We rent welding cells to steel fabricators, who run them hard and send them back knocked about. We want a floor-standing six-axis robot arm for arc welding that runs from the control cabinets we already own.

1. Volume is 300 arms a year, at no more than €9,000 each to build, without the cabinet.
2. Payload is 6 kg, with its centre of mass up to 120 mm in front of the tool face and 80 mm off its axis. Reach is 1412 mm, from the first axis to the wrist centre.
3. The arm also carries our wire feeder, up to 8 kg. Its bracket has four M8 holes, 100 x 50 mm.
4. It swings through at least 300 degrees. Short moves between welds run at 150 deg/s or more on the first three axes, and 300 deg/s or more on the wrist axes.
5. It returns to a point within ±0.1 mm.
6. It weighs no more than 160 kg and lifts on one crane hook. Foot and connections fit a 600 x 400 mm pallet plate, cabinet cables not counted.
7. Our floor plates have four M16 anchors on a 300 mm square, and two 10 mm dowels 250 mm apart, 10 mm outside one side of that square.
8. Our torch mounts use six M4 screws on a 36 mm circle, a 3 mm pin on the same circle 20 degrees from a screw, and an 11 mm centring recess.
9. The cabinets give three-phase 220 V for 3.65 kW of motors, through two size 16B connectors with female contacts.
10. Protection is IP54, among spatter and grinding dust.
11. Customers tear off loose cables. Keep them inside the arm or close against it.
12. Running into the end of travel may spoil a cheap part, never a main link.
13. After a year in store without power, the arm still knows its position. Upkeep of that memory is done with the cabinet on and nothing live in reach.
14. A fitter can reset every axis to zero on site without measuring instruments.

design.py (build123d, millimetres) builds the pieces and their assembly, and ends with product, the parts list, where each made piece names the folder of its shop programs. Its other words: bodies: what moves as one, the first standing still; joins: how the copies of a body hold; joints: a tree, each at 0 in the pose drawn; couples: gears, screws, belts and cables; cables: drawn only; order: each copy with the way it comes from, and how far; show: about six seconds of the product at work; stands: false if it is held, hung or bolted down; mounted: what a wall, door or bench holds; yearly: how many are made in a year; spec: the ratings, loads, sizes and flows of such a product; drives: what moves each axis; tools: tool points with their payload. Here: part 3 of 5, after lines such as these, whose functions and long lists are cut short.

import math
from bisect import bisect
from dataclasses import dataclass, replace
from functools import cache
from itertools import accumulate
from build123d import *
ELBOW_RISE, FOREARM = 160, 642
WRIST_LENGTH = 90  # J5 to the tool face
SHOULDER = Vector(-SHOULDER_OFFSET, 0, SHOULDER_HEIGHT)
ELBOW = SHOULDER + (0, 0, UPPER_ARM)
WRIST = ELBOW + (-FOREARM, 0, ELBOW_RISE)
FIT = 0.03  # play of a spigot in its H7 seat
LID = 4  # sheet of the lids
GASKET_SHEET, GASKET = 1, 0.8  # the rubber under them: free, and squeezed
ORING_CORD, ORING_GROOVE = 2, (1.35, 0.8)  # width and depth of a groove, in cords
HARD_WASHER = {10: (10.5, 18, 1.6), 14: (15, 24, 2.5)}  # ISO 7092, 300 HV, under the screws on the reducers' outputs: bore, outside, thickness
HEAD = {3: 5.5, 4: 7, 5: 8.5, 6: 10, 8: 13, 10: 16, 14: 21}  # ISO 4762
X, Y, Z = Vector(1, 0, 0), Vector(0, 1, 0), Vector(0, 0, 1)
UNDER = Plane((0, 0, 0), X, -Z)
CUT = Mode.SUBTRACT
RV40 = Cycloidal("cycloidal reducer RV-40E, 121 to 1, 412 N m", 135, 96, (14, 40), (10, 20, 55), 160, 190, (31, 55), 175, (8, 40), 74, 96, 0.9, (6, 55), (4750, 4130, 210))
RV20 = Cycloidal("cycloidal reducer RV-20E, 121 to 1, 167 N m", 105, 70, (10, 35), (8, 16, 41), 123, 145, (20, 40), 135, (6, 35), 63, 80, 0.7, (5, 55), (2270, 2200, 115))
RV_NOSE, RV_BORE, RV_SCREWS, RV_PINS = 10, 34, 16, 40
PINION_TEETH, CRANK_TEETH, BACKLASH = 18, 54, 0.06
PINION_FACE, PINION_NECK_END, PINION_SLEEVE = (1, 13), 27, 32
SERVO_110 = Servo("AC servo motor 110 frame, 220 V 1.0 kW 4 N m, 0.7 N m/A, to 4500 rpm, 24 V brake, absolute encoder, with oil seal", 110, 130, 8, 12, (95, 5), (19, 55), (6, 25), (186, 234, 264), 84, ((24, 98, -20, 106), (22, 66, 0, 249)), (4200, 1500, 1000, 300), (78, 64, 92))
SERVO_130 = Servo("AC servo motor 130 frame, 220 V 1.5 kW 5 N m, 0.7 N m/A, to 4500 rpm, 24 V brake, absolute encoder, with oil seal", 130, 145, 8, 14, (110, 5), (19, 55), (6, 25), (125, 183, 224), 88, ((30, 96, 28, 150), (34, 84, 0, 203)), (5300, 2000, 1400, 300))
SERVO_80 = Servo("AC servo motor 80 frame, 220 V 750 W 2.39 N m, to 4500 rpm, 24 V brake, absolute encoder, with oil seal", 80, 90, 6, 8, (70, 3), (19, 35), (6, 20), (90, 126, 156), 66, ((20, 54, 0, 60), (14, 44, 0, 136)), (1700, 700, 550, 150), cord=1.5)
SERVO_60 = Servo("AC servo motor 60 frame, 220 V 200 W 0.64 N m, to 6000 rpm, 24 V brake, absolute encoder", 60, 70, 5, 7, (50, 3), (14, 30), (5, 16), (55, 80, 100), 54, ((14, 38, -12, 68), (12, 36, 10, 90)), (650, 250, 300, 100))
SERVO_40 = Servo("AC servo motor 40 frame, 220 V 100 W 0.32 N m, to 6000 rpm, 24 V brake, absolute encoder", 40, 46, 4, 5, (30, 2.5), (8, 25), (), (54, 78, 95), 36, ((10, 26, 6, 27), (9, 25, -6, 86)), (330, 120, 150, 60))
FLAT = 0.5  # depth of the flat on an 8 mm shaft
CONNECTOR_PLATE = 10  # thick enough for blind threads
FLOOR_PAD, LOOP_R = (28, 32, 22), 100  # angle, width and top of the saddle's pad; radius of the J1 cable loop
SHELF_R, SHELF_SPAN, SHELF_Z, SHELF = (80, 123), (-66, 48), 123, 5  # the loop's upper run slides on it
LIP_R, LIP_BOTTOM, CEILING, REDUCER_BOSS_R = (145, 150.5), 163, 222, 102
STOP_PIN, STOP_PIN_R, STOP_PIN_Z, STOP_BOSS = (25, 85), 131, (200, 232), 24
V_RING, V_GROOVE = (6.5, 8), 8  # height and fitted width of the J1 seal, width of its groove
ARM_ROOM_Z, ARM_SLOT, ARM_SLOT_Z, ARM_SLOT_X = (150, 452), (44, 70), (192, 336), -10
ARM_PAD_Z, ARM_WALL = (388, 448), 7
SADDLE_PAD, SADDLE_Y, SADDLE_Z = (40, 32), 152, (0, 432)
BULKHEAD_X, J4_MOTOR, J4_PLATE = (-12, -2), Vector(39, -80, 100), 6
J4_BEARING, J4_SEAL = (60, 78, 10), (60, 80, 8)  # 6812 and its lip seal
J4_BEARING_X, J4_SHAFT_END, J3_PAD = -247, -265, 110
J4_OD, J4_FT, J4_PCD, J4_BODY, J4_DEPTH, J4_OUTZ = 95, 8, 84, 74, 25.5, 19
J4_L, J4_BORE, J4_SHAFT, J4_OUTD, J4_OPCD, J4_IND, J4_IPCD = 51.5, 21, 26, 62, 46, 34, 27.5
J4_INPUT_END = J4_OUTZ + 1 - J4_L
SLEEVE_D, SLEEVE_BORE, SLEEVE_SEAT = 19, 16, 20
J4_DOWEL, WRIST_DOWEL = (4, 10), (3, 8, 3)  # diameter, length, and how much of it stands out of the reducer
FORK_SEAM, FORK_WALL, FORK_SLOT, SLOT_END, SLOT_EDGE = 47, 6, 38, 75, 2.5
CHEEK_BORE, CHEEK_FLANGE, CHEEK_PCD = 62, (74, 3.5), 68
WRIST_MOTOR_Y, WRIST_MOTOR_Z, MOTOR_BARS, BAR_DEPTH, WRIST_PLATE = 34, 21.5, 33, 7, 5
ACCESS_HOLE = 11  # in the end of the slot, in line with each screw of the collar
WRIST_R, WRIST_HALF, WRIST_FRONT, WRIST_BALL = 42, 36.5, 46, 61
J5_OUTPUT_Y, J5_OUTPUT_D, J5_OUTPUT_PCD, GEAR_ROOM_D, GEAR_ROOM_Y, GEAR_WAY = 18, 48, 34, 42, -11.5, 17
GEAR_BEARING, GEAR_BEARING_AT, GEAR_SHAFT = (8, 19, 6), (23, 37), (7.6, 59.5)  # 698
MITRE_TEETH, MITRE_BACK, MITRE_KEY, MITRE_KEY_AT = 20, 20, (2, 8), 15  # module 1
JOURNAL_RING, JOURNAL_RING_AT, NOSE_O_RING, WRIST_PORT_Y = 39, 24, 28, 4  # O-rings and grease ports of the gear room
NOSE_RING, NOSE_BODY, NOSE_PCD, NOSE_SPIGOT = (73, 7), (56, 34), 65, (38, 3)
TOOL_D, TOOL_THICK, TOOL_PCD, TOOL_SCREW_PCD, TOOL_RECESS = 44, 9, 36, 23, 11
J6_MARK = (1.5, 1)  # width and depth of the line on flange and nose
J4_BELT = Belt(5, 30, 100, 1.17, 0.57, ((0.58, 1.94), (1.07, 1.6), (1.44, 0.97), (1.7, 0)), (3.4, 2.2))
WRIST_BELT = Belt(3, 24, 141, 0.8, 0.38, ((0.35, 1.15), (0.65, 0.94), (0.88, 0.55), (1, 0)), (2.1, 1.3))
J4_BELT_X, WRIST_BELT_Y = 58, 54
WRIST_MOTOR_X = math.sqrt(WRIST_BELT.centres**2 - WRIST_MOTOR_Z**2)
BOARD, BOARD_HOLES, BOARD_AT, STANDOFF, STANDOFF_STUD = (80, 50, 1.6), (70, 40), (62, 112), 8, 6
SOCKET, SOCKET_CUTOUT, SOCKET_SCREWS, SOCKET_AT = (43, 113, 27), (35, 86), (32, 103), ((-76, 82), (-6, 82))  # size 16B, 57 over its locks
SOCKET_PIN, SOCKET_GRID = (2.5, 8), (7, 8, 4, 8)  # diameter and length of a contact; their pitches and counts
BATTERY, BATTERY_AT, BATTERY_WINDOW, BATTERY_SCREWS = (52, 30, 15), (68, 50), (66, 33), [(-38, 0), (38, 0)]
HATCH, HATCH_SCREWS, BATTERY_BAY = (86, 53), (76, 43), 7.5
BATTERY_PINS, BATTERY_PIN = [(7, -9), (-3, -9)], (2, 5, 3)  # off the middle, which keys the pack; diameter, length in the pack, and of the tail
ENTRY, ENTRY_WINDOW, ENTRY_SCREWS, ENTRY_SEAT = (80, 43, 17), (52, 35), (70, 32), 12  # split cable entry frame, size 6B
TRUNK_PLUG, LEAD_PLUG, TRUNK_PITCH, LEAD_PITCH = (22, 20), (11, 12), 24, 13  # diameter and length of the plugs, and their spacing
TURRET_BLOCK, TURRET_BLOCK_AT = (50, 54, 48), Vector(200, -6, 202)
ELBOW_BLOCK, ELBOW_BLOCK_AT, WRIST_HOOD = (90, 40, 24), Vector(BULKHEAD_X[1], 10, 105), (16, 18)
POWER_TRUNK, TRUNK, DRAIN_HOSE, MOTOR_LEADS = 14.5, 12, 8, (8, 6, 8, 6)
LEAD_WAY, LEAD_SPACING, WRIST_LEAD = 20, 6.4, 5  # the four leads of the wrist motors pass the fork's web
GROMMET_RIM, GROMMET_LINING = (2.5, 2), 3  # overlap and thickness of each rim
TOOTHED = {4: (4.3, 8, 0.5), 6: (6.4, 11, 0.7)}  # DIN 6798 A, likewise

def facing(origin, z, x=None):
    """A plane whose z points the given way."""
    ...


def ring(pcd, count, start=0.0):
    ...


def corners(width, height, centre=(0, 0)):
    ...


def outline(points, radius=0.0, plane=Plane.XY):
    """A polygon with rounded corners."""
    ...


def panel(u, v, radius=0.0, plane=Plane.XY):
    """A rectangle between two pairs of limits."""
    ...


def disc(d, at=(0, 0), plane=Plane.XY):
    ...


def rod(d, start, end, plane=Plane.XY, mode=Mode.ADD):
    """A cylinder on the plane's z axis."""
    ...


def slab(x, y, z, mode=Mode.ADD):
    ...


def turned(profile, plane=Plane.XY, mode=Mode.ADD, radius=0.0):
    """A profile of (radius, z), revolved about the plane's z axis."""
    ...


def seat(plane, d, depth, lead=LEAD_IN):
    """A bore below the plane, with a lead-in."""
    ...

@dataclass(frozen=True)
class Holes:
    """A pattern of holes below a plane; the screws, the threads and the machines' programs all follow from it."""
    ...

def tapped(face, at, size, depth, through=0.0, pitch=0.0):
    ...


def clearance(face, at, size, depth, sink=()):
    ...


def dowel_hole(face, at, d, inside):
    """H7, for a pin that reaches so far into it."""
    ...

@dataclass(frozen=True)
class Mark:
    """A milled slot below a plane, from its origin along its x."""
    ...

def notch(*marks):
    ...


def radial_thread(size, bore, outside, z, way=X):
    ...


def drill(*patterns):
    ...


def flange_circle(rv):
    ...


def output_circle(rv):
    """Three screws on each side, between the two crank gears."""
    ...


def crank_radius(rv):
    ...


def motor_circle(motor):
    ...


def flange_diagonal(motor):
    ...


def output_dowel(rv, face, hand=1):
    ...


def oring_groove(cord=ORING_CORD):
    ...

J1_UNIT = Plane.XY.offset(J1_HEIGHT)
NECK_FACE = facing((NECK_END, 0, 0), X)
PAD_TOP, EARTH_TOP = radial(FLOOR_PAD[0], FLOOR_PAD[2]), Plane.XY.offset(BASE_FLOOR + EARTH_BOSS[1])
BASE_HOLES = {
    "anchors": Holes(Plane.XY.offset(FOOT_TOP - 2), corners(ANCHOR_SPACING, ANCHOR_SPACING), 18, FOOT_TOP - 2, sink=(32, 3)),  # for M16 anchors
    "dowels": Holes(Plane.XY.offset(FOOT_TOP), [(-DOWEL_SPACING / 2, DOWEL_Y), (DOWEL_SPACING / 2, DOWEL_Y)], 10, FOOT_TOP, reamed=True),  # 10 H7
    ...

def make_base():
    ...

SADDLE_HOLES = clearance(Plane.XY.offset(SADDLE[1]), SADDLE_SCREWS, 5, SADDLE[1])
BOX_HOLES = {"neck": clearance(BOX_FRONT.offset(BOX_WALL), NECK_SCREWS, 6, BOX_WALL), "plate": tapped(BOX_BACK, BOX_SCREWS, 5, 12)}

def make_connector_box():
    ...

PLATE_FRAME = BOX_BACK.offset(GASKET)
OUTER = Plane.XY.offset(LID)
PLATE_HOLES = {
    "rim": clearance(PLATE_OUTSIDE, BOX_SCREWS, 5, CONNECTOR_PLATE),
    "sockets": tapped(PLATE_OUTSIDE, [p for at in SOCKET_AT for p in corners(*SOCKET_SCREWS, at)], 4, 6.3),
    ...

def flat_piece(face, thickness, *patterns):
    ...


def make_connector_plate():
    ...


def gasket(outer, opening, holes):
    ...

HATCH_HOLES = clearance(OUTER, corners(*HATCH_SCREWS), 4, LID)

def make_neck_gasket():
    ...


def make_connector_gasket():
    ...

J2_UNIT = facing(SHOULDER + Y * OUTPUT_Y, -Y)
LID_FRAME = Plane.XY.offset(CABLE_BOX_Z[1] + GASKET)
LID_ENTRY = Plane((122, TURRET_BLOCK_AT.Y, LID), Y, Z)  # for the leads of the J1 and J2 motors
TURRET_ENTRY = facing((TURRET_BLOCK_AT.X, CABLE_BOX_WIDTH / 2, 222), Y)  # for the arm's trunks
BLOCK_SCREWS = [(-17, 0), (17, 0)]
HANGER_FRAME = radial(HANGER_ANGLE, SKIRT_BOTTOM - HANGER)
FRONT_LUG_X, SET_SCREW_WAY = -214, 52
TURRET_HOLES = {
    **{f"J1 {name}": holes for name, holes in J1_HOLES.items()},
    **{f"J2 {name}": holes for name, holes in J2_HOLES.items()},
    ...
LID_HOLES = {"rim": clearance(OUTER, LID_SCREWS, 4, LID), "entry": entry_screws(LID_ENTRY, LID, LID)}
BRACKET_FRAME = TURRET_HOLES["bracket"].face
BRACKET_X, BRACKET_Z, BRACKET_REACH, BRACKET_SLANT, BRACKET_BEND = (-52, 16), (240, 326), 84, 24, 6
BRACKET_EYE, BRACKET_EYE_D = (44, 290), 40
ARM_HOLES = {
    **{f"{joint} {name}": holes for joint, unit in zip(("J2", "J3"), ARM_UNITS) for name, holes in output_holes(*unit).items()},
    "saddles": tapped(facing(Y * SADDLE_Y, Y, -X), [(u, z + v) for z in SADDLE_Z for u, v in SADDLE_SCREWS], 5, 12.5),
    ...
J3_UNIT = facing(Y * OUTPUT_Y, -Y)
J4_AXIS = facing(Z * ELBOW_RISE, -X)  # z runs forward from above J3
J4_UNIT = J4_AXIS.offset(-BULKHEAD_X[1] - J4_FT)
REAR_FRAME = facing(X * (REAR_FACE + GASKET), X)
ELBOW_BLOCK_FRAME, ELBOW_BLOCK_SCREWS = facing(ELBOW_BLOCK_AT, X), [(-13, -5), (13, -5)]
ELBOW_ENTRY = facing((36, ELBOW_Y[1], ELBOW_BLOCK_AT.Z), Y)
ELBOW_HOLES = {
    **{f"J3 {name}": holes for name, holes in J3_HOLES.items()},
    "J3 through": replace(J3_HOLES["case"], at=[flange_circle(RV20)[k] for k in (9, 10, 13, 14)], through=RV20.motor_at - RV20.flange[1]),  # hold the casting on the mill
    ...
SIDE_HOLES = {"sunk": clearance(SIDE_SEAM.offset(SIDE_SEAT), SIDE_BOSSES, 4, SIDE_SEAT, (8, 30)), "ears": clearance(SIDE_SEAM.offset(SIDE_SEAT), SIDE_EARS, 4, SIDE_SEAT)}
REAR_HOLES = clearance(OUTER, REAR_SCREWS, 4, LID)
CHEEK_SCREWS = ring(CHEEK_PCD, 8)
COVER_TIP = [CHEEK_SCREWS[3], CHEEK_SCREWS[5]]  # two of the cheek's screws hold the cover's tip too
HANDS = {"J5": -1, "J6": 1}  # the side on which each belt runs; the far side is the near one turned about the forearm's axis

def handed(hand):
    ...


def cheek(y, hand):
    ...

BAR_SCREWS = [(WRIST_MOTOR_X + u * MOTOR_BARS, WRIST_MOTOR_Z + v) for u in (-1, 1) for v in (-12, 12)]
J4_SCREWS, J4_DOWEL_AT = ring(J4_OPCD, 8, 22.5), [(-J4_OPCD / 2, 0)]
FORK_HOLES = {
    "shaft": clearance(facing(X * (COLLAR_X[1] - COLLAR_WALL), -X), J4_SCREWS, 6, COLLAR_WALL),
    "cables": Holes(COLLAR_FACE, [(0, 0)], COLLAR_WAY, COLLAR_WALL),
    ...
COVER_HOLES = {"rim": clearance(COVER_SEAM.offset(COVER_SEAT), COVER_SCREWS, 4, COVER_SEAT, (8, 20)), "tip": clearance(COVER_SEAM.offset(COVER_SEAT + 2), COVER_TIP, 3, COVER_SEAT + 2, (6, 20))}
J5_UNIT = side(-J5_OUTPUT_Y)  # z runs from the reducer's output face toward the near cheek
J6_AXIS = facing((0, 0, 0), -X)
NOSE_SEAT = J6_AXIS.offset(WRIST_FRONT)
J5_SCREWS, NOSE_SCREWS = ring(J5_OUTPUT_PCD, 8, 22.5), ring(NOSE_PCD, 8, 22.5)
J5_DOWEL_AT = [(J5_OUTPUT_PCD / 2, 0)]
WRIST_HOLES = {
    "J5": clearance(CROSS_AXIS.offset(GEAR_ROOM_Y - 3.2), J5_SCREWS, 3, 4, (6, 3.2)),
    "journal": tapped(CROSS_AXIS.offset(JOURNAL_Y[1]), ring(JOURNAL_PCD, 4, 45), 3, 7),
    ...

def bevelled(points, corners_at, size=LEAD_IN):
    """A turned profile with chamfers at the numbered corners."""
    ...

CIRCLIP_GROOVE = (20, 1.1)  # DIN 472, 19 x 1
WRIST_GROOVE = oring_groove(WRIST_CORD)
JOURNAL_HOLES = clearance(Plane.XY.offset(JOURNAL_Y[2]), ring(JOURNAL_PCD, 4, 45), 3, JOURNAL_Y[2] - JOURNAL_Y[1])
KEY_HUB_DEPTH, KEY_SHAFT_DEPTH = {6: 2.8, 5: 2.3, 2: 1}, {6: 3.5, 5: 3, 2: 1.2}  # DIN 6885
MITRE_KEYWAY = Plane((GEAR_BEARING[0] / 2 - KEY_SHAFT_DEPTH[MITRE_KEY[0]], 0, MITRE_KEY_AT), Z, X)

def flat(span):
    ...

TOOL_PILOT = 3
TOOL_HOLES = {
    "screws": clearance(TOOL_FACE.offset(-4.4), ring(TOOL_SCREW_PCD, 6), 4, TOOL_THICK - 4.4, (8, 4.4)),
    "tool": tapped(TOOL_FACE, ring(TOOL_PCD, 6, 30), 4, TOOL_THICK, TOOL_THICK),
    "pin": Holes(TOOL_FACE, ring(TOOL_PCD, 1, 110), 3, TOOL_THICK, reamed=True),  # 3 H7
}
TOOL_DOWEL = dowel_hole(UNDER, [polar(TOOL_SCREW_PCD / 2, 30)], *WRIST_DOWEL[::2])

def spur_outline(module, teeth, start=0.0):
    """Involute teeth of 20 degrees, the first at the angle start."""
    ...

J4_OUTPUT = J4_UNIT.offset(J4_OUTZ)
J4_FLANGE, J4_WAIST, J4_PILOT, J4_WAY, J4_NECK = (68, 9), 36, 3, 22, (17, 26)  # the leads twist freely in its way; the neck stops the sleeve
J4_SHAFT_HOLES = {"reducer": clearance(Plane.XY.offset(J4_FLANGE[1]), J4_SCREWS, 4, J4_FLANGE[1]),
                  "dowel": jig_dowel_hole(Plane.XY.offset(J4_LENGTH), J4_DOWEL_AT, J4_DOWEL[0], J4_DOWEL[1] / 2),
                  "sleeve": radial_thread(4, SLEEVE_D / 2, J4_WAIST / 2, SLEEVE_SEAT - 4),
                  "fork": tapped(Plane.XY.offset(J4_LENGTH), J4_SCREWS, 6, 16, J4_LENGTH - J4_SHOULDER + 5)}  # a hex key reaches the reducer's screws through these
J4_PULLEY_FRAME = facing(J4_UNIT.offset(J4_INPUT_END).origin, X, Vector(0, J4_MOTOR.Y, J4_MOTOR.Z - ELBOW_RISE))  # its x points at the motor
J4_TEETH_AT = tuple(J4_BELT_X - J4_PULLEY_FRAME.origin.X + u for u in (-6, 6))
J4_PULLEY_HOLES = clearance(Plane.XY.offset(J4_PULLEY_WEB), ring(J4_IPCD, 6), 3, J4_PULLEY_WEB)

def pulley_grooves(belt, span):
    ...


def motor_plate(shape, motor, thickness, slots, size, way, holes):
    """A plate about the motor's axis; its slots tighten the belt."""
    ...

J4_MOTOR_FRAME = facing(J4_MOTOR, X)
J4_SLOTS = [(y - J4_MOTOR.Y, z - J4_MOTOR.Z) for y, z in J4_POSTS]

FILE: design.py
J4_PLATE_HOLES = tapped(Plane.XY.offset(J4_PLATE), motor_circle(SERVO_60), 5, J4_PLATE, J4_PLATE)
WRIST_SLOTS = [(x - WRIST_MOTOR_X, z - WRIST_MOTOR_Z) for x, z in BAR_SCREWS]
WRIST_PLATE_HOLES = tapped(Plane.XY.offset(WRIST_PLATE), [(u, -v) for u, v in motor_circle(SERVO_40)], 4, WRIST_PLATE, WRIST_PLATE)


def make_j4_motor_plate():
    shape = outline([(-32, -32), (58, -32), (58, 17), (25, 59), (3, 59), (3, 32), (-32, 32)], 4)
    return motor_plate(shape, SERVO_60, J4_PLATE, J4_SLOTS, 5, math.degrees(math.atan2(ELBOW_RISE - J4_MOTOR.Z, -J4_MOTOR.Y)), J4_PLATE_HOLES)


def make_wrist_motor_plate():
    return motor_plate(panel((-MOTOR_BARS - 8, MOTOR_BARS + 8), (-21, 21), 3), SERVO_40, WRIST_PLATE, WRIST_SLOTS, 4, 0, WRIST_PLATE_HOLES)


def make_battery_board():
    """Feeds the six encoders from the lithium pack while the cabinet is off."""
    half = (BOARD[0] / 2, BOARD[1] / 2)
    return flat_piece(panel((-half[0], half[0]), (-half[1], half[1])), BOARD[2], Holes(Plane.XY.offset(BOARD[2]), corners(*BOARD_HOLES), 3.2, BOARD[2]))


# ================================================================ bought: reducers, with their teeth undrawn but for the first stage
CRANK_PIN, DISC_ZONE = 12, (30, 10)  # the cycloid discs lie between these distances from the ends
RV_GROOVE = oring_groove()
FACE_RING_AT = RV_GROOVE[1] - ORING_CORD / 2


def output_threads(rv):
    return tapped(UNDER, output_circle(rv), rv.output_screw[0], 22)


def face_ring_bore(rv):
    return rv.output_d - 8


def case_ring_bore(rv):
    return rv.body_d - 3


def case_ring_at(rv):
    return rv.flange[1] + 5


def disc_zone(rv, inside, play=0.0):
    start, end, outside = DISC_ZONE[0] + play, rv.length - DISC_ZONE[1] - play, rv.output_d / 2 + 1
    return [(inside, start), (outside, start), (outside, end), (inside, end)]


def make_cycloidal_case(rv):
    with BuildPart() as case:
        bore, body, flange = rv.output_d / 2 + 0.05, rv.body_d / 2, rv.flange_d / 2
        turned(bevelled([(bore, RV_NOSE), (body, RV_NOSE), (body, rv.flange[0]), (flange, rv.flange[0]), (flange, rv.flange[1]), (body, rv.flange[1]), (body, rv.length), (bore, rv.length)], (1, 3, 6), 0.8))
        turned(disc_zone(rv, crank_radius(rv) + CRANK_PIN / 2 + 0.5, 0.1))  # pin ring and discs
        extrude(disc(rv.flange_d, plane=Plane.XY.offset(case_ring_at(rv))) - disc(rv.body_d - 2 * RV_GROOVE[1], plane=Plane.XY.offset(case_ring_at(rv))), RV_GROOVE[0] / 2, both=True, mode=CUT)
        drill(clearance(Plane.XY.offset(rv.flange[1]), flange_circle(rv), rv.flange_screw[0], rv.flange[1] - rv.flange[0]))
    return case.part


def make_cycloidal_output(rv):
    with BuildPart() as output:
        rim, inner = rv.output_d / 2, face_ring_bore(rv) / 2
        turned(bevelled([(RV_BORE / 2, 0), (rim, 0), (rim, rv.length + 2), (RV_BORE / 2, rv.length + 2)], (1, 2)))
        turned([(inner, 0), (inner + RV_GROOVE[0], 0), (inner + RV_GROOVE[0], RV_GROOVE[1]), (inner, RV_GROOVE[1])], mode=CUT)
        turned(disc_zone(rv, crank_radius(rv) + 3), mode=CUT)
        for at in ring(2 * crank_radius(rv), 2):
            extrude(disc(rv.module * (CRANK_TEETH + 3), at), PINION_FACE[1] + 1, mode=CUT)
            extrude(disc(CRANK_PIN + 0.06, at), rv.length - 4, mode=CUT)
            extrude(disc(CRANK_PIN + 3.2, at, Plane.XY.offset(rv.length - 7.05)), 3.1, mode=CUT)
        drill(output_threads(rv), output_dowel(rv, UNDER, -1))
    return output.part


def make_cycloidal_crank(rv):
    with BuildPart() as crank:
        extrude(Plane.XY.offset(PINION_FACE[0] + 1) * spur_outline(rv.module, CRANK_TEETH, 180 / CRANK_TEETH), PINION_FACE[1] - PINION_FACE[0] - 2)
        rod(CRANK_PIN, PINION_FACE[0] + 1, rv.length - 4)
        rod(CRANK_PIN + 3, rv.length - 7, rv.length - 4)
    return crank.part


J4_OUTPUT_THREADS = tapped(Plane.XY.offset(J4_OUTZ), J4_SCREWS, 4, 9)
J4_INPUT_THREADS = tapped(Plane((0, 0, J4_INPUT_END), X, -Z), ring(J4_IPCD, 6), 3, 4.5, 4.5)


def make_j4_reducer_housing():
    with BuildPart() as case:
        top = J4_OUTZ - J4_PILOT - 1
        turned(bevelled([(J4_SHAFT / 2 + 0.05, -J4_DEPTH), (J4_BODY / 2, -J4_DEPTH), (J4_BODY / 2, 0), (J4_OD / 2, 0), (J4_OD / 2, J4_FT), (J4_BODY / 2, J4_FT), (J4_BODY / 2, top),
                         (J4_OUTD / 2 + 0.05, top), (J4_OUTD / 2 + 0.05, 2), (J4_SHAFT / 2 + 0.05, 2)], (1, 6), 0.8))
        drill(clearance(Plane.XY.offset(J4_FT), ring(J4_PCD, 12), 3, J4_FT))
    return case.part


def make_j4_reducer_output():
    with BuildPart() as output:
        turned(bevelled([(J4_SHAFT / 2 + 0.45, 2.1), (J4_OUTD / 2, 2.1), (J4_OUTD / 2, J4_OUTZ), (J4_SHAFT / 2 + 0.45, J4_OUTZ)], (2,)))
        drill(J4_OUTPUT_THREADS, dowel_hole(J4_OUTPUT_THREADS.face, J4_DOWEL_AT, J4_DOWEL[0], J4_DOWEL[1] / 2))
    return output.part


def make_j4_reducer_input():
    with BuildPart() as shaft:
        rod(J4_SHAFT, J4_INPUT_END, J4_INPUT_END + J4_L)
        rod(J4_IND, J4_INPUT_END, -J4_DEPTH - 0.4)
        rod(J4_BORE, J4_INPUT_END, J4_INPUT_END + J4_L, mode=CUT)
        drill(J4_INPUT_THREADS)
    return shaft.part


J5_TOP, J5_SPLIT = FORK_SEAM - J5_OUTPUT_Y, 14
J5_THREADS = tapped(UNDER, J5_SCREWS, 3, 7)


def make_j5_reducer_housing():
    with BuildPart() as case:
        under = J5_TOP - CHEEK_FLANGE[1]
        turned(bevelled([(J5_OUTPUT_D / 2 + 0.05, 3), (CHEEK_BORE / 2, 3), (CHEEK_BORE / 2, under), (CHEEK_FLANGE[0] / 2, under), (CHEEK_FLANGE[0] / 2, J5_TOP), (4.03, J5_TOP),
                         (4.03, under - 1), (20, under - 1), (20, J5_SPLIT + 0.1), (J5_OUTPUT_D / 2 + 0.05, J5_SPLIT + 0.1)], (1,)))
        drill(clearance(Plane.XY.offset(J5_TOP), CHEEK_SCREWS, 3, CHEEK_FLANGE[1]))
    return case.part


def make_j5_reducer_output():
    with BuildPart() as output:
        turned(bevelled([(0, 0), (J5_OUTPUT_D / 2, 0), (J5_OUTPUT_D / 2, J5_SPLIT), (0, J5_SPLIT)], (1,), 0.3))
        drill(J5_THREADS, dowel_hole(UNDER, J5_DOWEL_AT, WRIST_DOWEL[0], WRIST_DOWEL[1] - WRIST_DOWEL[2]))
    return output.part


def make_j5_reducer_input():
    with BuildPart() as shaft:
        rod(39, J5_SPLIT + 0.3, J5_TOP - CHEEK_FLANGE[1] - 1.1)
        rod(8, J5_SPLIT + 1, GEAR_SHAFT[1] - J5_OUTPUT_Y)
        flat((J5_TOP + 0.3, GEAR_SHAFT[1]))
    return shaft.part


NOSE_END, NOSE_OUTPUT_D, NOSE_SPLIT = WRIST_LENGTH - WRIST_FRONT - TOOL_THICK, 40, 18
NOSE_HOLES = clearance(Plane.XY.offset(NOSE_RING[1] - 3.2), NOSE_SCREWS, 3, NOSE_RING[1] - 3.2, (6, 3.2))
NOSE_THREADS = tapped(Plane.XY.offset(NOSE_END), ring(TOOL_SCREW_PCD, 6), 4, 8)


def make_j6_reducer_housing():
    """The stepped nose."""
    with BuildPart() as case:
        (ring_d, ring_h), (body_d, body_h), (spigot_d, spigot_h), bore = NOSE_RING, NOSE_BODY, NOSE_SPIGOT, NOSE_OUTPUT_D / 2 + 0.05
        turned(bevelled([(8.03, -spigot_h), (spigot_d / 2, -spigot_h), (spigot_d / 2, 0), (ring_d / 2, 0), (ring_d / 2, ring_h), (body_d / 2, ring_h), (body_d / 2, body_h), (bore, body_h),
                         (bore, NOSE_SPLIT - 0.1), (17.5, NOSE_SPLIT - 0.1), (17.5, 4), (8.03, 4)], (1, 4, 6), 0.6))
        turned(corners(*WRIST_GROOVE, ((NOSE_O_RING + WRIST_GROOVE[0]) / 2, WRIST_GROOVE[1] / 2 - spigot_h)), mode=CUT)
        drill(NOSE_HOLES)
        notch(Mark(Plane((TOOL_D / 2, 0, body_h)), body_d / 2 - TOOL_D / 2, J6_MARK))
    return case.part


def make_j6_reducer_output():
    with BuildPart() as output:
        rod(NOSE_OUTPUT_D, NOSE_SPLIT, NOSE_END)
        seat(Plane.XY.offset(NOSE_END), TOOL_RECESS + FIT, TOOL_PILOT + 1, 0.3)
        drill(NOSE_THREADS, dowel_hole(NOSE_THREADS.face, [(u, -v) for u, v in TOOL_DOWEL.at], WRIST_DOWEL[0], WRIST_DOWEL[1] - WRIST_DOWEL[2]))
    return output.part


def make_j6_reducer_input():
    with BuildPart() as bore:
        rod(8.02, 0, GEAR_SHAFT[1] - WRIST_FRONT + 1)
        slab((4.01 - FLAT, 5), (-5, 5), (0, 20), CUT)
    with BuildPart() as hub:
        rod(16, 0.5, 5)
        rod(34, 4.1, NOSE_SPLIT - 0.3)
        add(bore.part, mode=CUT)
    return hub.part


# ================================================================ bought: servo motors
def servo_section(motor, plane):
    """Square, with a notch for the screw at each corner."""
    notch = motor.side - motor.pcd / math.sqrt(2) + HEAD[motor.screw] + 1
    with BuildSketch() as shape:
        Rectangle(motor.side, motor.side)
        with Locations(*corners(motor.side, motor.side)):
            RectangleRounded(notch, notch, HEAD[motor.screw] / 2, mode=CUT)
        chamfer([v for v in shape.vertices() if max(abs(v.X), abs(v.Y)) > motor.side / 2 - 0.01], motor.side / 50)
    return plane * shape.sketch.face()


def socket_plane(motor, lead):
    """At the tip of the power (0) or encoder (1) plug, with z outward."""
    _, reach, across, along = motor.sockets[lead]
    return Plane((reach, across, along), Z, X)


def servo_socket(motor, lead, span):
    d, reach, _, along = motor.sockets[lead]
    if span[0] <= along < span[1]:
        root = (motor.cap_d if lead else motor.side) / 2
        rod(d * 0.8, -(reach - root) - 0.2 * root, 0, socket_plane(motor, lead))
        rod(d, -(reach - root) - 0.2 * root, -(reach - root) / 2, socket_plane(motor, lead))


def flange_holes(motor):
    return clearance(Plane.XY.offset(motor.flange), motor_circle(motor), motor.screw, motor.flange)


def make_servo_stator(motor):
    with BuildPart() as stator:
        with BuildSketch():
            Rectangle(motor.side, motor.side)
            Circle(flange_diagonal(motor) / 2, mode=Mode.INTERSECT)
        extrude(amount=motor.flange)
        extrude(servo_section(motor, Plane.XY.offset(motor.flange)), motor.ends[0] - motor.flange)
        turned(bevelled([(0, -motor.spigot[1]), (motor.spigot[0] / 2, -motor.spigot[1]), (motor.spigot[0] / 2, 0), (0, 0)], (1,)))
        if motor.terminal_box:
            reach, width, start = motor.terminal_box
            extrude(panel((0, reach), (-width / 2, width / 2), 4, Plane.XY.offset(start)), motor.ends[0] - start)
        servo_socket(motor, 0, (0, motor.ends[0]))
        rod(motor.shaft[0] + 0.06, -motor.spigot[1], motor.ends[0], mode=CUT)
        rod(motor.side / 2 + 1, motor.flange + 4, motor.ends[0] - 4, mode=CUT)
        drill(flange_holes(motor))
    return stator.part


def make_servo_brake(motor):
    with BuildPart() as brake:
        extrude(servo_section(motor, Plane.XY.offset(motor.ends[0])), motor.ends[1] - motor.ends[0])
        servo_socket(motor, 0, motor.ends[:2])
        rod(motor.shaft[0] + 0.06, motor.ends[0], motor.ends[1], mode=CUT)
    return brake.part


def make_servo_encoder(motor):
    start, end = motor.ends[1:]
    with BuildPart() as cap:
        rod(motor.cap_d, start, end)
        chamfer(cap.edges().sort_by(Axis.Z)[-1], motor.cap_d / 40)
        if motor.side > 100:  # cooling ribs
            with BuildSketch(Plane.XY.offset(start + 1)):
                with PolarLocations(motor.cap_d / 2, 24, 7.5):
                    Rectangle(7, 5)
            extrude(amount=end - start, mode=CUT)
        servo_socket(motor, 1, (start, end))
        rod(motor.shaft[0] + 1, start, start + 8, mode=CUT)
    return cap.part

def key_plane(motor):
    """The floor of the keyway; its x runs along the shaft."""
    return Plane((motor.shaft[0] / 2 - KEY_SHAFT_DEPTH[motor.key[0]], 0, 4 + motor.key[1] / 2 - motor.shaft[1]), Z, X)


def end_thread(motor, rv):
    return tapped(Plane((0, 0, -motor.shaft[1]), X, -Z), [(0, 0)], rv.end_screw[0], 18)


def make_servo_rotor(motor, rv=None):
    d, length = motor.shaft
    with BuildPart() as rotor:
        turned(bevelled([(0, -length), (d / 2, -length), (d / 2, motor.ends[1] + 6), (0, motor.ends[1] + 6)], (1,)))
        rod(motor.side / 2, motor.flange + 4.1, motor.ends[0] - 4.1)
        if motor.key:
            add(key_plane(motor).location * make_parallel_key(*motor.key), mode=CUT)
        else:
            flat((-length, -motor.spigot[1] - 8))
        if rv:
            drill(end_thread(motor, rv))
    return rotor.part


def make_parallel_key(width, length):
    with BuildPart() as key:
        with BuildSketch():
            SlotOverall(length, width)
        extrude(amount=width)
    return key.part


# ================================================================ bought: belts, gears, bearings, seals
def make_timing_belt(belt):
    """Pulley 1 is at the origin and pulley 2 on +x."""
    r, c = belt.radius, belt.centres

    def on_loop(s, height):
        lap, s = divmod(s, c + math.pi * r)
        a = max(s - c, 0) / r
        x, y = min(s, c) + (r + height) * math.sin(a), (r + height) * math.cos(a)
        return (c - x, -y) if lap else (x, y)

    tooth = [(hand * u, -belt.land - depth) for hand in (-1, 1) for u, depth in belt.tooth[::hand]]
    with BuildPart() as loop:
        with BuildSketch():
            with Locations((c / 2, 0)):
                SlotCenterToCenter(c, 2 * (r + belt.back))
            add(outline([on_loop((k + 0.5) * belt.pitch + u, h) for k in range(belt_teeth(belt)) for u, h in tooth]), mode=CUT)
        extrude(amount=belt.width / 2, both=True)
    return loop.part


def belt_teeth(belt):
    return round(2 * belt.centres / belt.pitch) + belt.teeth


PULLEY_FACE, PULLEY_HUB = 10.4, (33, 8)
WRIST_PULLEY_THREAD = radial_thread(3, 4, 11, 0)
J4_MOTOR_PULLEY_THREAD = radial_thread(4, SERVO_60.shaft[0] / 2, PULLEY_HUB[0] / 2, -PULLEY_FACE / 2 - 1.2 - PULLEY_HUB[1] / 2, Y)
MITRE_THREAD = radial_thread(3, 4, 8, MITRE_BACK - 4)


def make_timing_pulley(belt, bore, thread, hub=None):
    """Flanged, about the middle of its teeth."""
    half = PULLEY_FACE / 2
    with BuildPart() as pulley:
        rod(2 * (belt.radius - belt.land), -half, half)
        pulley_grooves(belt, (-half, half))
        for hand in (-1, 1):
            rod(2 * belt.radius + 3.2, hand * half, hand * (half + 1.2))
        if hub:
            rod(hub[0], -half - 1.2 - hub[1], -half - 1.2)
            slab((0, bore / 2 + KEY_HUB_DEPTH[5]), (-2.5, 2.5), (-30, 30), CUT)
        rod(bore + 0.02, -30, 30, mode=CUT)
        drill(thread)
    return pulley.part


def make_mitre_gear():
    """Straight teeth of module 1; the origin is the apex of the pitch cone."""
    pitch, lean, inner = MITRE_TEETH / 2, math.sqrt(0.5), 0.68
    flank = ((-1.5, 0.95), (-0.6, 0.88), (0, 0.72), (0.5, 0.53), (1, 0.29))  # height over the pitch cone, half thickness
    heel = [Vector(pitch + h * lean, hand * u, pitch - h * lean) for hand in (-1, 1) for h, u in flank[::-hand]]
    tooth = Solid.make_loft([Wire.make_polygon([p * f for p in heel]) for f in (0.998, inner + 0.002)], ruled=True)
    root = (pitch - 1.25 * lean, pitch + 1.25 * lean)
    with BuildPart() as gear:
        turned([(4.01, root[1] * inner), (root[0] * inner, root[1] * inner), root, (8, 12), (8, MITRE_BACK), (4.01, MITRE_BACK)])
        with PolarLocations(0, MITRE_TEETH):
            add(tooth)
        slab((0, 4 + KEY_HUB_DEPTH[MITRE_KEY[0]]), (-MITRE_KEY[0] / 2, MITRE_KEY[0] / 2), (0, MITRE_BACK), CUT)
        drill(MITRE_THREAD)
    return gear.part


def make_bearing_ring(size, outer):
    bore, outside, width = size
    step = (outside - bore) / 4
    radii = (bore / 2 + 0.64 * step + 0.05, outside / 2) if outer else (bore / 2, bore / 2 + 0.64 * step)
    with BuildPart() as race:
        turned(bevelled([(radii[0], 0), (radii[1], 0), (radii[1], width), (radii[0], width)], (1, 2) if outer else (0, 3), 0.3))
        if outer:  # the seals lie back from the faces
            for z in (0, width - 0.4):
                rod(outside - 1.28 * step, z, z + 0.4, mode=CUT)
    return race.part


def make_lip_seal(shaft, bore, width):
    """Its rubber case is 0.3 larger than the bore."""
    r, h, w = shaft / 2, (bore + 0.3 - shaft) / 2, width
    case = [(0.93, 0), (1, 0.1), (1, 0.9), (0.93, 1), (0.76, 1), (0.72, 0.95), (0.72, 0.28)]
    lip = [(0.3, 0.28), (0.25, 0.42), (0.3, 0.56), (0.36, 0.8), (0.3, 0.95), (0.23, 0.95), (0, 0.72), (0.2, 0.28), (0.22, 0)]
    with BuildPart() as seal:
        turned([(r + a * h, b * w) for a, b in case] + [(r + a * min(w, h), b * w) for a, b in lip])
    return seal.part


def make_j1_seal():
    """A V-ring round the turret's lip; it wipes the top of the drum."""
    height, width = V_RING
    section = [(0, 1.6), (1.2, 1.4), (height - 1, -1), (height, 0), (2.2, 3), (height - 1.5, 3.2), (height - 2.5, width), (0, width)]
    with BuildPart() as seal:
        turned([(LIP_R[1] + u, z) for u, z in section])  # its free bore is 5% smaller; drawn as stretched on
    return seal.part


def make_o_ring(bore, cord=ORING_CORD):
    with BuildPart() as loop:
        Torus((bore + cord) / 2, cord / 2)
    return loop.part


def make_spigot_ring(motor):
    return make_o_ring(motor.spigot[0], motor.cord)


def make_circlip():
    with BuildPart() as clip:
        rod(CIRCLIP_GROOVE[0], 0, 1)
        rod(16.6, 0, 1, mode=CUT)
        slab((0, 11), (-2, 2), (0, 1), CUT)
    return clip.part


# ================================================================ bought: screws and fittings
def hexagon(across_flats, plane, depth, mode=CUT):
    extrude(outline(ring(across_flats / math.cos(math.pi / 6), 6), plane=plane), depth, mode=mode)


@cache
def make_cap_screw(size, length):
    """ISO 4762."""
    tip = min(0.12 * size, 0.6)
    with BuildPart() as screw:
        turned([(0, -length), (size / 2 - tip, -length), (size / 2, tip - length), (size / 2, 0), (HEAD[size] / 2, 0), (HEAD[size] / 2, 0.9 * size), (HEAD[size] / 2 - 0.1 * size, size), (0, size)])
        hexagon({3: 2.5, 4: 3, 5: 4, 6: 5, 8: 6, 10: 8, 14: 12}[size], Plane.XY.offset(size), -0.55 * size)
    return screw.part


@cache
def make_set_screw(size, length):
    """ISO 4026."""
    with BuildPart() as screw:
        turned(bevelled([(0, -length), (size / 2, -length), (size / 2, 0), (0, 0)], (1,), min(0.12 * size, 0.6)))
        hexagon(size / 2, Plane.XY, -0.4 * length)
    return screw.part


SUNK_SCREW = (6, 16, 13.44)  # ISO 10642: size, length, head


def make_sunk_screw():
    size, length, head = SUNK_SCREW
    with BuildPart() as screw:
        turned([(0, -length), (size / 2 - 0.6, -length), (size / 2, 0.6 - length), (size / 2, (size - head) / 2), (head / 2, 0), (0, 0)])
        hexagon(4, Plane.XY, -2.5)
    return screw.part


def make_dowel(d, length):
    """ISO 2338."""
    with BuildPart() as pin:
        turned(bevelled([(0, 0), (d / 2, 0), (d / 2, length), (0, length)], (1, 2), 0.1 * d))
    return pin.part


WASHER = {4: (4.3, 9, 0.8), 5: (5.3, 10, 1)}  # ISO 7089: bore, outside, thickness


def make_washer(bore, outside, thickness):
    """Plain washers, sealing rings and tubes."""
    with BuildPart() as washer:
        rod(outside, 0, thickness)
        rod(bore, 0, thickness, mode=CUT)
    return washer.part


def make_toothed_washer(size):
    """Its teeth bite through paint; drawn flat, as tightened."""
    bore, outside, thickness = TOOTHED[size]
    with BuildPart() as washer:
        add(make_washer(bore, outside, thickness))
        with BuildSketch():
            with PolarLocations(outside / 2, 12):
                Rectangle(0.4 * (outside - bore), thickness)
        extrude(amount=thickness, mode=CUT)
    return washer.part


def make_access_plug():
    with BuildPart() as plug:
        rod(ACCESS_HOLE + 0.4, -FORK_WALL, 0)
        rod(ACCESS_HOLE + 3, 0, 1.5)
        rod(ACCESS_HOLE - 4, -FORK_WALL, 0, mode=CUT)
    return plug.part


def make_grease_plug():
    with BuildPart() as plug:
        turned(bevelled([(0, -8), (5, -8), (5, 0), (7, 0), (7, 3), (0, 3)], (1, 4)))
        hexagon(5, Plane.XY.offset(3), -5)
    return plug.part


def make_grommet(hole, wall):
    """Lines a hole in a wall that lies below z = 0; a rim on each side holds it. hole(grow) gives the outline, so much larger."""
    with BuildPart() as grommet:
        extrude(hole(0), -wall)
        for z in (0, -wall - GROMMET_RIM[1]):
            extrude(Plane.XY.offset(z) * hole(GROMMET_RIM[0]), GROMMET_RIM[1])
        extrude(hole(-GROMMET_LINING), 2 * wall, both=True, mode=CUT)
    return grommet.part


def make_slot_grommet():
    return make_grommet(lambda grow: outline(corners(ARM_SLOT[0] + 2 * grow, ARM_SLOT[1] + 2 * grow), 12 + grow), ARM_WALL)


def make_eye_grommet():
    return make_grommet(lambda grow: disc(BRACKET_EYE_D + 2 * grow), LID)


def make_lead_grommet():
    """Pressed into the fork's web, it grips the leads and keeps their twist off the motors' plugs."""
    with BuildPart() as grommet:
        with BuildSketch():
            Circle(LEAD_WAY / 2 + 0.7)
            with GridLocations(LEAD_SPACING, LEAD_SPACING, 2, 2):
                Circle(WRIST_LEAD / 2, mode=CUT)
        extrude(amount=10)
    return grommet.part


def make_cable_gland():
    with BuildPart() as gland:
        rod(16, -8, 0)
        hexagon(19, Plane.XY, 3.5, Mode.ADD)
        turned([(0, 3.5), (7.6, 3.5), (7.6, 5.5), (10.6, 5.5), (10.6, 19), (7.6, 25), (0, 25)])
        rod(10.2, -8, 25, mode=CUT)
    return gland.part


HOSE_FITTING, DRAIN_UNION, UNION_THREAD = 22, (22, 16), 10  # heights; the union's inside and outside


def make_hose_fitting():
    with BuildPart() as fitting:
        rod(10, -8, 0)
        hexagon(13, Plane.XY, 9, Mode.ADD)
        rod(13, 9, HOSE_FITTING)
        rod(6, -8, 6, mode=CUT)
        rod(DRAIN_HOSE + 0.2, 6, HOSE_FITTING, mode=CUT)
    return fitting.part


def make_drain_union():
    """Takes the hose inside the neck; its outer end has a blanking plug."""
    inside, outside = DRAIN_UNION
    with BuildPart() as union:
        rod(14, -inside, 0)
        rod(16, -UNION_THREAD, 0)
        hexagon(19, Plane.XY, 5, Mode.ADD)
        rod(12, 5, outside)
        rod(DRAIN_HOSE + 0.2, -inside, -6, mode=CUT)
    return union.part


def make_buffer(d, height, stud, length):
    with BuildPart() as pad:
        turned(bevelled([(0, 0), (d / 2, 0), (d / 2, height), (0, height)], (2,), 1.5))
        rod(stud, -length, 0)
    return pad.part


def entry_holes():
    return clearance(Plane.XY.offset(ENTRY_SEAT), corners(*ENTRY_SCREWS), 4, ENTRY_SEAT, (8, ENTRY[2]))


def in_a_row(count, pitch):
    return [(k - (count - 1) / 2) * pitch for k in range(count)]


def make_entry_frame(cables, pitch):
    """Its halves close round the cables, whose plugs have passed the window; slit inserts seal and grip them."""
    with BuildPart() as frame:
        extrude(outline(corners(*ENTRY[:2]), 3), ENTRY[2])
        for u, d in zip(in_a_row(len(cables), pitch), cables):
            extrude(disc(d, (u, 0)), ENTRY[2], mode=CUT)
        drill(entry_holes())
    return frame.part


def make_cabinet_socket():
    """Bulkhead housing with a pin insert, so that the live cable from the cabinet ends in shrouded contacts; the terminals reach through the plate."""
    width, length, height = SOCKET
    with BuildPart() as socket:
        extrude(panel((-width / 2, width / 2), (-length / 2, length / 2), 4), 4)
        extrude(panel((-width / 2, width / 2), (-44, 44), 5, Plane.XY.offset(4)), height - 4)
        extrude(panel((-17, 17), (-40, 40), 2, Plane.XY.offset(16)), height, mode=CUT)
        extrude(panel((-16.5, 16.5), (-40, 40), 2), -20)
        with BuildSketch(Plane.XY.offset(16)):
            with GridLocations(*SOCKET_GRID):
                Circle(SOCKET_PIN[0] / 2)
        extrude(amount=SOCKET_PIN[1])
        drill(clearance(Plane.XY.offset(4), corners(*SOCKET_SCREWS), 4, 4))
    return socket.part


def make_socket_gasket():
    outer, opening = (panel((-width / 2, width / 2), (-length / 2, length / 2), 4) for width, length in (SOCKET[:2], SOCKET_CUTOUT))
    return gasket(outer, opening, clearance(OUTER, corners(*SOCKET_SCREWS), 4, LID))


def keyed_plug(face, size):
    """In its socket, with the rib that keys it."""
    d, length = size
    rod(d, 0, 0.6 * length, face)
    rod(0.8 * d, 0, length, face)
    extrude(panel((-1, 1), (0, d / 2 + 0.8), plane=face), 0.6 * length)


# The faces of the sockets, from the block's seat.
TURRET_SOCKETS = {
    "base": [facing((-TURRET_BLOCK[0] / 2, v, 14), -X) for v in in_a_row(2, TRUNK_PITCH + 6)],
    "arm": [facing((u, TURRET_BLOCK[1] / 2, TURRET_ENTRY.origin.Z - TURRET_BLOCK_AT.Z), Y) for u in in_a_row(2, TRUNK_PITCH)],
    "leads": [facing((-TURRET_BLOCK[0] / 2, v, 38), -X) for v in in_a_row(4, LEAD_PITCH)],
}
ELBOW_SOCKETS = {
    "arm": [facing((ELBOW_ENTRY.origin.X - ELBOW_BLOCK_AT.X + u, ELBOW_BLOCK[1] / 2, 0), Y) for u in in_a_row(2, TRUNK_PITCH)],
    "leads": [facing((44 + u, -12, -ELBOW_BLOCK[2] / 2), -Z) for u in in_a_row(4, LEAD_PITCH)],
}
HOOD_AT = Vector(ELBOW_BLOCK[0] - WRIST_HOOD[0] / 2, -ELBOW_BLOCK_AT.Y, ELBOW_BLOCK[2] / 2)


def make_turret_plug_block():
    """Sockets in a frame, where the harness branches."""
    with BuildPart() as block:
        extrude(outline(corners(*TURRET_BLOCK[:2]), 2), TURRET_BLOCK[2])
        for name, faces in TURRET_SOCKETS.items():
            for face in faces:
                keyed_plug(face, LEAD_PLUG if name == "leads" else TRUNK_PLUG)
        drill(clearance(Plane.XY.offset(4), BLOCK_SCREWS, 4, 4, (9, TURRET_BLOCK[2])))
    return block.part


def make_elbow_plug_block():
    """The four leads of the wrist share one hood, whose cord grip holds them against their twist."""
    length, width, height = ELBOW_BLOCK
    with BuildPart() as block:
        slab((0, length), (-width / 2, width / 2), (-height / 2, height / 2))
        slab((0, J4_FT + 6), (-width, width), (4, height), CUT)  # clears the J4 reducer's flange
        for name, faces in ELBOW_SOCKETS.items():
            for face in faces:
                keyed_plug(face, LEAD_PLUG if name == "leads" else TRUNK_PLUG)
        extrude(outline(corners(WRIST_HOOD[0], WRIST_HOOD[0] + 4), 3, Plane(HOOD_AT)), WRIST_HOOD[1])
        drill(clearance(facing(X * 4, X), ELBOW_BLOCK_SCREWS, 4, 4, (9, length)))
    return block.part


def make_battery_bay():
    """Closes the plate's window from inside, so that no finger reaches the sockets' terminals; the pack plugs into its floor."""
    (length, width, height), (window_length, window_width) = BATTERY, BATTERY_WINDOW
    with BuildPart() as bay:
        extrude(outline(corners(HATCH[0] - 2, 12), 3), 2)
        extrude(outline(corners(window_length + 3, window_width + 4), 3), BATTERY_BAY)
        extrude(outline(corners(length + 0.4, width + 0.4), 2), height - CONNECTOR_PLATE, mode=CUT)
        drill(clearance(Plane.XY.offset(2), BATTERY_SCREWS, 3, 2), Holes(Plane.XY.offset(BATTERY_BAY), BATTERY_PINS, BATTERY_PIN[0], BATTERY_BAY))
    return bay.part


def make_battery_contact():
    d, inside, tail = BATTERY_PIN
    tip = BATTERY[2] - CONNECTOR_PLATE - inside
    with BuildPart() as pin:
        turned(bevelled([(0, tip), (d / 2, tip), (d / 2, BATTERY_BAY + tail), (0, BATTERY_BAY + tail)], (1,), 0.3))
        rod(2 * d, BATTERY_BAY, BATTERY_BAY + 1)
    return pin.part


def make_battery_pack():
    with BuildPart() as pack:
        extrude(outline(corners(*BATTERY[:2]), 2), BATTERY[2])
        drill(Holes(UNDER, BATTERY_PINS, BATTERY_PIN[0], BATTERY_PIN[1] + 1, blind=True))
    return pack.part


STANDOFF_THREAD = tapped(Plane.XY.offset(STANDOFF), [(0, 0)], 3, 6, 6)


def make_standoff():
    with BuildPart() as post:
        hexagon(5.5, Plane.XY, STANDOFF, Mode.ADD)
        rod(3, -STANDOFF_STUD, 0)
        drill(STANDOFF_THREAD)
    return post.part


def make_earth_lug():
    with BuildPart() as lug:
        rod(12, 0, 1)
        slab((0, 18), (-2.5, 2.5), (0, 1))
        extrude(disc(5, (0, 2.5), Plane.YZ.offset(10)), 9)
        rod(6.4, 0, 1, mode=CUT)
    return lug.part


# ================================================================ where everything sits
AT_ARM, AT_ELBOW, AT_WRIST = Pos(SHOULDER), Pos(ELBOW), Pos(WRIST)
FLIP = Rot(180, 0, 0)
J1, J2, J3 = J1_UNIT.location, J2_UNIT.location, AT_ELBOW * J3_UNIT.location
J4, J5, J6 = AT_ELBOW * J4_UNIT.location, AT_WRIST * J5_UNIT.location, AT_WRIST * NOSE_SEAT.location
J1_FLANGE, J2_FLANGE, J3_FLANGE = (unit * Pos(0, 0, rv.motor_at) for unit, rv in ((J1, RV40), (J2, RV40), (J3, RV20)))
J3_STATOR = J3_FLANGE * Rot(0, 0, 90)  # plugs upward
CONNECTORS = PLATE_FRAME.location
BOARD_SEAT = CONNECTORS * Pos(*BOARD_AT, -STANDOFF) * Rot(0, 180, 0)
BAY_SEAT, HATCH_SEAT = CONNECTORS * Pos(*BATTERY_AT) * FLIP, CONNECTORS * Pos(*BATTERY_AT, CONNECTOR_PLATE + GASKET)
LUG_SEATS = [BASE_HOLES["earth"].seats()[0] * Rot(0, 0, 30), ARM_HOLES["earth"].seats(on=AT_ARM)[0] * Rot(0, 0, 90)]
SOCKET_SEATS = [CONNECTORS * Pos(*at, CONNECTOR_PLATE + GASKET) for at in SOCKET_AT]
(UNION_SEAT,), (STOP_PIN_SEAT,) = BASE_HOLES["drain"].seats(), TURRET_HOLES["stop pin"].seats(STOP_PIN_Z[0] - STOP_PIN_Z[1])
LOOP_SADDLES = [PAD_TOP.location * Pos(LOOP_R, 0), HANGER_FRAME.location * Pos(LOOP_R, 0) * FLIP]
ARM_SADDLES = [AT_ARM * facing((0, SADDLE_Y, z), Y, -X).location for z in SADDLE_Z]
TRUNK_ENTRIES, LEAD_ENTRY = [TURRET_ENTRY.location, AT_ELBOW * ELBOW_ENTRY.location], LID_FRAME.location * LID_ENTRY.location
J2_BUFFERS = [TURRET_HOLES[name].seats()[0] for name in ("front stop", "rear stop")]
J3_BUFFERS = [ARM_HOLES[name].seats(on=AT_ARM)[0] for name in ("front stop", "rear stop")]
EYE_SEAT = BRACKET_FRAME.location * Plane((BRACKET_X[1] + LID, BRACKET_EYE[1], BRACKET_EYE[0]), Y, X).location

J4_SHAFT_SEAT, J4_PULLEY_SEAT = AT_ELBOW * J4_OUTPUT.location, AT_ELBOW * J4_PULLEY_FRAME.location
J4_BELT_SEAT = J4_PULLEY_SEAT * Pos(0, 0, sum(J4_TEETH_AT) / 2)
J4_MOTOR_PULLEY = J4_BELT_SEAT * Pos(J4_BELT.centres, 0)
J4_PLATE_SEAT = AT_ELBOW * J4_MOTOR_FRAME.location
J4_STATOR, J4_ROTOR = J4_PLATE_SEAT * FLIP, J4_MOTOR_PULLEY * Pos(0, 0, J4_MOTOR.X - J4_BELT_X) * FLIP
J4_BEARING_SEAT = AT_ELBOW * J4_AXIS.offset(-J4_BEARING_X - J4_BEARING[2]).location

SIDES = [AT_WRIST * cheek(0, hand).location for hand in HANDS.values()]  # near and far, z outward
BELT_TURN = Rot(0, 0, math.degrees(math.asin(WRIST_MOTOR_Z / WRIST_BELT.centres)))
WRIST_BELTS = [at * Pos(0, 0, WRIST_BELT_Y) * BELT_TURN for at in SIDES]
WRIST_PULLEYS = [at * Pos(x, 0) for at in WRIST_BELTS for x in (0, WRIST_BELT.centres)]
WRIST_PLATES = [at * Pos(WRIST_MOTOR_X, WRIST_MOTOR_Z, WRIST_MOTOR_Y) for at in SIDES]
GEAR_SHAFTS = [AT_WRIST * J6_AXIS.location, SIDES[1] * BELT_TURN]
GEAR_BEARINGS = [at * Pos(0, 0, z) for at in GEAR_SHAFTS for z in GEAR_BEARING_AT]
TOOL_SEAT = J6 * Pos(0, 0, NOSE_END)


def cranks(unit, rv):
    return [unit * Pos(*at) for at in ring(2 * crank_radius(rv), 2)]


def case_screws(unit, rv):
    return [unit * Pos(*at, rv.flange[0]) * FLIP for at in flange_circle(rv)]


def on_face(frame, points, z=0.0):
    return [frame * Pos(*at, z) for at in points]


def dowel_seat(unit, rv):
    return unit * output_dowel(rv, Plane.XY).seats(-rv.dowel[1] / 2)[0]


def spigot_ring_seat(flange, motor):
    return flange * Pos(0, 0, -oring_groove(motor.cord)[1] / 2)


def cheek_screws(at):
    return on_face(at, [p for p in CHEEK_SCREWS if p not in COVER_TIP], FORK_SEAM)


# Screws on toothed washers go in dry, and bond lugs and covers to earth. All others, and the plugs, go in with threadlocker, which also seals the threads that pass through a wall.
# The screws of the reducers are class 12.9: M14 at 205 N m, M10 at 74, M8 at 37, M6 at 16. The outputs' faces are degreased, and a bead of flange sealant rings each hole.
# So tightened, the outputs slip at 3280 N m (J1, J2) and 1200 N m (J3), beyond the reducers' own shock ratings of 2058 and 833; the dowels clock them.
# Their hardened washers spread 76 and 38 kN to 275 and 230 MPa, which the upper arm bears in temper T6. The fork's screws are tightened to 10 N m.
# name: size, length, where the heads bear
SCREWS = {
    "Neck screw": (6, 16, BOX_HOLES["neck"].seats(TOOTHED[6][2])),
    "Connector plate screw": (5, 20, PLATE_HOLES["rim"].seats(on=CONNECTORS)),
    "Socket screw": (4, 10, PLATE_HOLES["sockets"].seats(GASKET + 4, CONNECTORS)),
    "Board screw": (3, 6, on_face(BOARD_SEAT, corners(*BOARD_HOLES), BOARD[2])),
    "Battery bay screw": (3, 6, on_face(BAY_SEAT, BATTERY_SCREWS, 2)),
    "Hatch screw": (4, 10, HATCH_HOLES.seats(on=HATCH_SEAT)),
    "Earth screw": (6, 10, [at * Pos(0, 0, 1 + TOOTHED[6][2]) for at in LUG_SEATS]),
    "Base saddle screw": (5, 30, SADDLE_HOLES.seats(on=LOOP_SADDLES[0])),
    "Turret saddle screw": (5, 25, SADDLE_HOLES.seats(on=LOOP_SADDLES[1])),
    "Shelf screw": (5, 16, BASE_HOLES["shelf"].seats(SHELF + WASHER[5][2])),
    "J1 output screw": (*RV40.output_screw, BASE_HOLES["screws"].seats(HARD_WASHER[14][2])),
    "J1 case screw": (*RV40.flange_screw, case_screws(J1, RV40)),
    "J1 motor screw": (8, 25, flange_holes(SERVO_110).seats(on=J1_FLANGE)),
    "J2 output screw": (*RV40.output_screw, ARM_HOLES["J2 screws"].seats(HARD_WASHER[14][2], AT_ARM)),
    "J2 case screw": (*RV40.flange_screw, case_screws(J2, RV40)),
    "J2 motor screw": (8, 30, flange_holes(SERVO_130).seats(on=J2_FLANGE)),
    "J3 output screw": (*RV20.output_screw, ARM_HOLES["J3 screws"].seats(HARD_WASHER[10][2], AT_ARM)),
    "J3 case screw": (*RV20.flange_screw, case_screws(J3, RV20)),
    "J3 motor screw": (6, 20, flange_holes(SERVO_80).seats(on=J3_STATOR)),
    "Large pinion screw": (*RV40.end_screw, [unit * Pos(0, 0, PINION_FACE[0]) * FLIP for unit in (J1, J2)]),
    "Small pinion screw": (*RV20.end_screw, [J3 * Pos(0, 0, PINION_FACE[0]) * FLIP]),
    "Deck screw": (8, 10, TURRET_HOLES["deck screw"].seats()),
    "Lid screw": (4, 12, LID_HOLES["rim"].seats(TOOTHED[4][2], LID_FRAME.location)),
    "Lead entry screw": (4, 16, entry_holes().seats(on=LEAD_ENTRY)),
    "Trunk entry screw": (4, 20, [at for frame in TRUNK_ENTRIES for at in entry_holes().seats(on=frame)]),
    "Turret block screw": (4, 12, TURRET_HOLES["block"].seats(4)),
    "Bracket screw": (6, 12, TURRET_HOLES["bracket"].seats(LID)),
    "Arm saddle screw": (5, 30, [at for seat in ARM_SADDLES for at in SADDLE_HOLES.seats(on=seat)]),
    "J4 housing screw": (3, 16, ELBOW_HOLES["J4"].seats(J4_FT, AT_ELBOW)),
    "J4 shaft screw": (4, 16, J4_SHAFT_HOLES["reducer"].seats(on=J4_SHAFT_SEAT)),
    "J4 pulley screw": (3, 12, J4_PULLEY_HOLES.seats(on=J4_PULLEY_SEAT)),
    "J4 motor screw": (5, 12, flange_holes(SERVO_60).seats(on=J4_STATOR)),
    "J4 plate screw": (5, 16, ELBOW_HOLES["posts"].seats(J4_PLATE + WASHER[5][2], AT_ELBOW)),
    "Elbow block screw": (4, 12, ELBOW_HOLES["block"].seats(4, AT_ELBOW)),
    "Side cover screw": (4, 12, [at for holes in SIDE_HOLES.values() for at in holes.seats(on=AT_ELBOW)]),
    "Rear cover screw": (4, 12, REAR_HOLES.seats(TOOTHED[4][2], AT_ELBOW * REAR_FRAME.location)),
    "Fork screw": (6, 25, FORK_HOLES["shaft"].seats(on=AT_WRIST)),
    "J5 housing screw": (3, 8, cheek_screws(SIDES[0])),
    "Carrier screw": (3, 8, cheek_screws(SIDES[1])),
    "Wrist motor screw": (4, 10, [at for plate in WRIST_PLATES for at in flange_holes(SERVO_40).seats(on=plate * FLIP)]),
    "Wrist plate screw": (4, 12, [at for plate in WRIST_PLATES for at in on_face(plate, WRIST_SLOTS, WRIST_PLATE + WASHER[4][2])]),
    "Fork cover screw": (4, 12, [at for hand in HANDS.values() for at in COVER_HOLES["rim"].seats(on=AT_WRIST * handed(hand))]),
    "Cover tip screw": (3, 16, [at for hand in HANDS.values() for at in COVER_HOLES["tip"].seats(on=AT_WRIST * handed(hand))]),
    "J5 output screw": (3, 8, WRIST_HOLES["J5"].seats(on=AT_WRIST)),
    "Journal screw": (3, 10, JOURNAL_HOLES.seats(on=SIDES[1])),
    "Nose screw": (3, 10, NOSE_HOLES.seats(on=J6)),
    "Flange screw": (4, 10, TOOL_HOLES["screws"].seats(on=TOOL_SEAT)),
}
SET_SCREWS = {
    "Deck plug": (8, 10, TURRET_HOLES["deck"].seats(-1.5)),
    "Elbow plug": (8, 8, ELBOW_HOLES["studs"].seats(-1.6, AT_ELBOW)),
    "Sleeve set screw": (4, 6, J4_SHAFT_HOLES["sleeve"].seats((SLEEVE_D - J4_WAIST) / 2 + 6, J4_SHAFT_SEAT)),
    "J4 pulley set screw": (4, 6, J4_MOTOR_PULLEY_THREAD.seats(SERVO_60.shaft[0] / 2 + 6 - PULLEY_HUB[0] / 2, J4_MOTOR_PULLEY)),
    "Pulley set screw": (3, 4, [at * Pos(8 - FLAT, 0) * Rot(0, 90, 0) for at in WRIST_PULLEYS]),
    "Gear set screw": (3, 3, [at * MITRE_KEYWAY.location * Pos(MITRE_BACK - 4 - MITRE_KEY_AT, 0, MITRE_KEY[0] + 3) for at in GEAR_SHAFTS]),
    "Stop pin set screw": (6, 16, TURRET_HOLES["set screw"].seats(FRONT_LUG_X + SET_SCREW_WAY + STOP_PIN_R + STOP_PIN[0] / 2 + 16)),
    "Wrist plug": (6, 8, [WRIST_HOLES[f"grease {name}"].seats(-0.5, AT_WRIST)[0] for name in ("inlet", "outlet")]),
}
GREASE_PORTS = [*TURRET_HOLES["J1 grease"].seats(), *TURRET_HOLES["J2 grease"].seats(), *ARM_HOLES["J2 grease"].seats(on=AT_ARM),
                *ARM_HOLES["J3 grease"].seats(on=AT_ARM), *ELBOW_HOLES["J3 grease"].seats(on=AT_ELBOW)]


def screws(name):
    (size, length, seats), make = (SCREWS[name], make_cap_screw) if name in SCREWS else (SET_SCREWS[name], make_set_screw)
    return copied(make(size, length), seats)


def toothed_washers(screw):
    size, _, seats = SCREWS[screw]
    return copied(make_toothed_washer(size), [at * Pos(0, 0, -TOOTHED[size][2]) for at in seats])


def hard_washers(screw):
    size, _, seats = SCREWS[screw]
    return copied(make_washer(*HARD_WASHER[size]), [at * Pos(0, 0, -HARD_WASHER[size][2]) for at in seats])


def copied(piece, places):
    return [at * piece for at in places]


if __name__ == "__main__":
    assembly = Compound(children=[
        make_base(),  # Base-1
        NECK_FACE.location * make_neck_gasket(),  # Neck gasket-1
        make_connector_box(),  # Connector box-1
        CONNECTORS * Pos(0, 0, -GASKET) * make_connector_gasket(),  # Connector gasket-1
        CONNECTORS * make_connector_plate(),  # Connector plate-1

        *copied(make_socket_gasket(), on_face(CONNECTORS, SOCKET_AT, CONNECTOR_PLATE)),  # Socket gasket
        *copied(make_cabinet_socket(), SOCKET_SEATS),  # Cabinet socket
        *copied(make_standoff(), on_face(BOARD_SEAT, corners(*BOARD_HOLES), -STANDOFF)),  # Standoff
        BOARD_SEAT * make_battery_board(),  # Battery board-1
        BAY_SEAT * make_battery_bay(),  # Battery bay-1
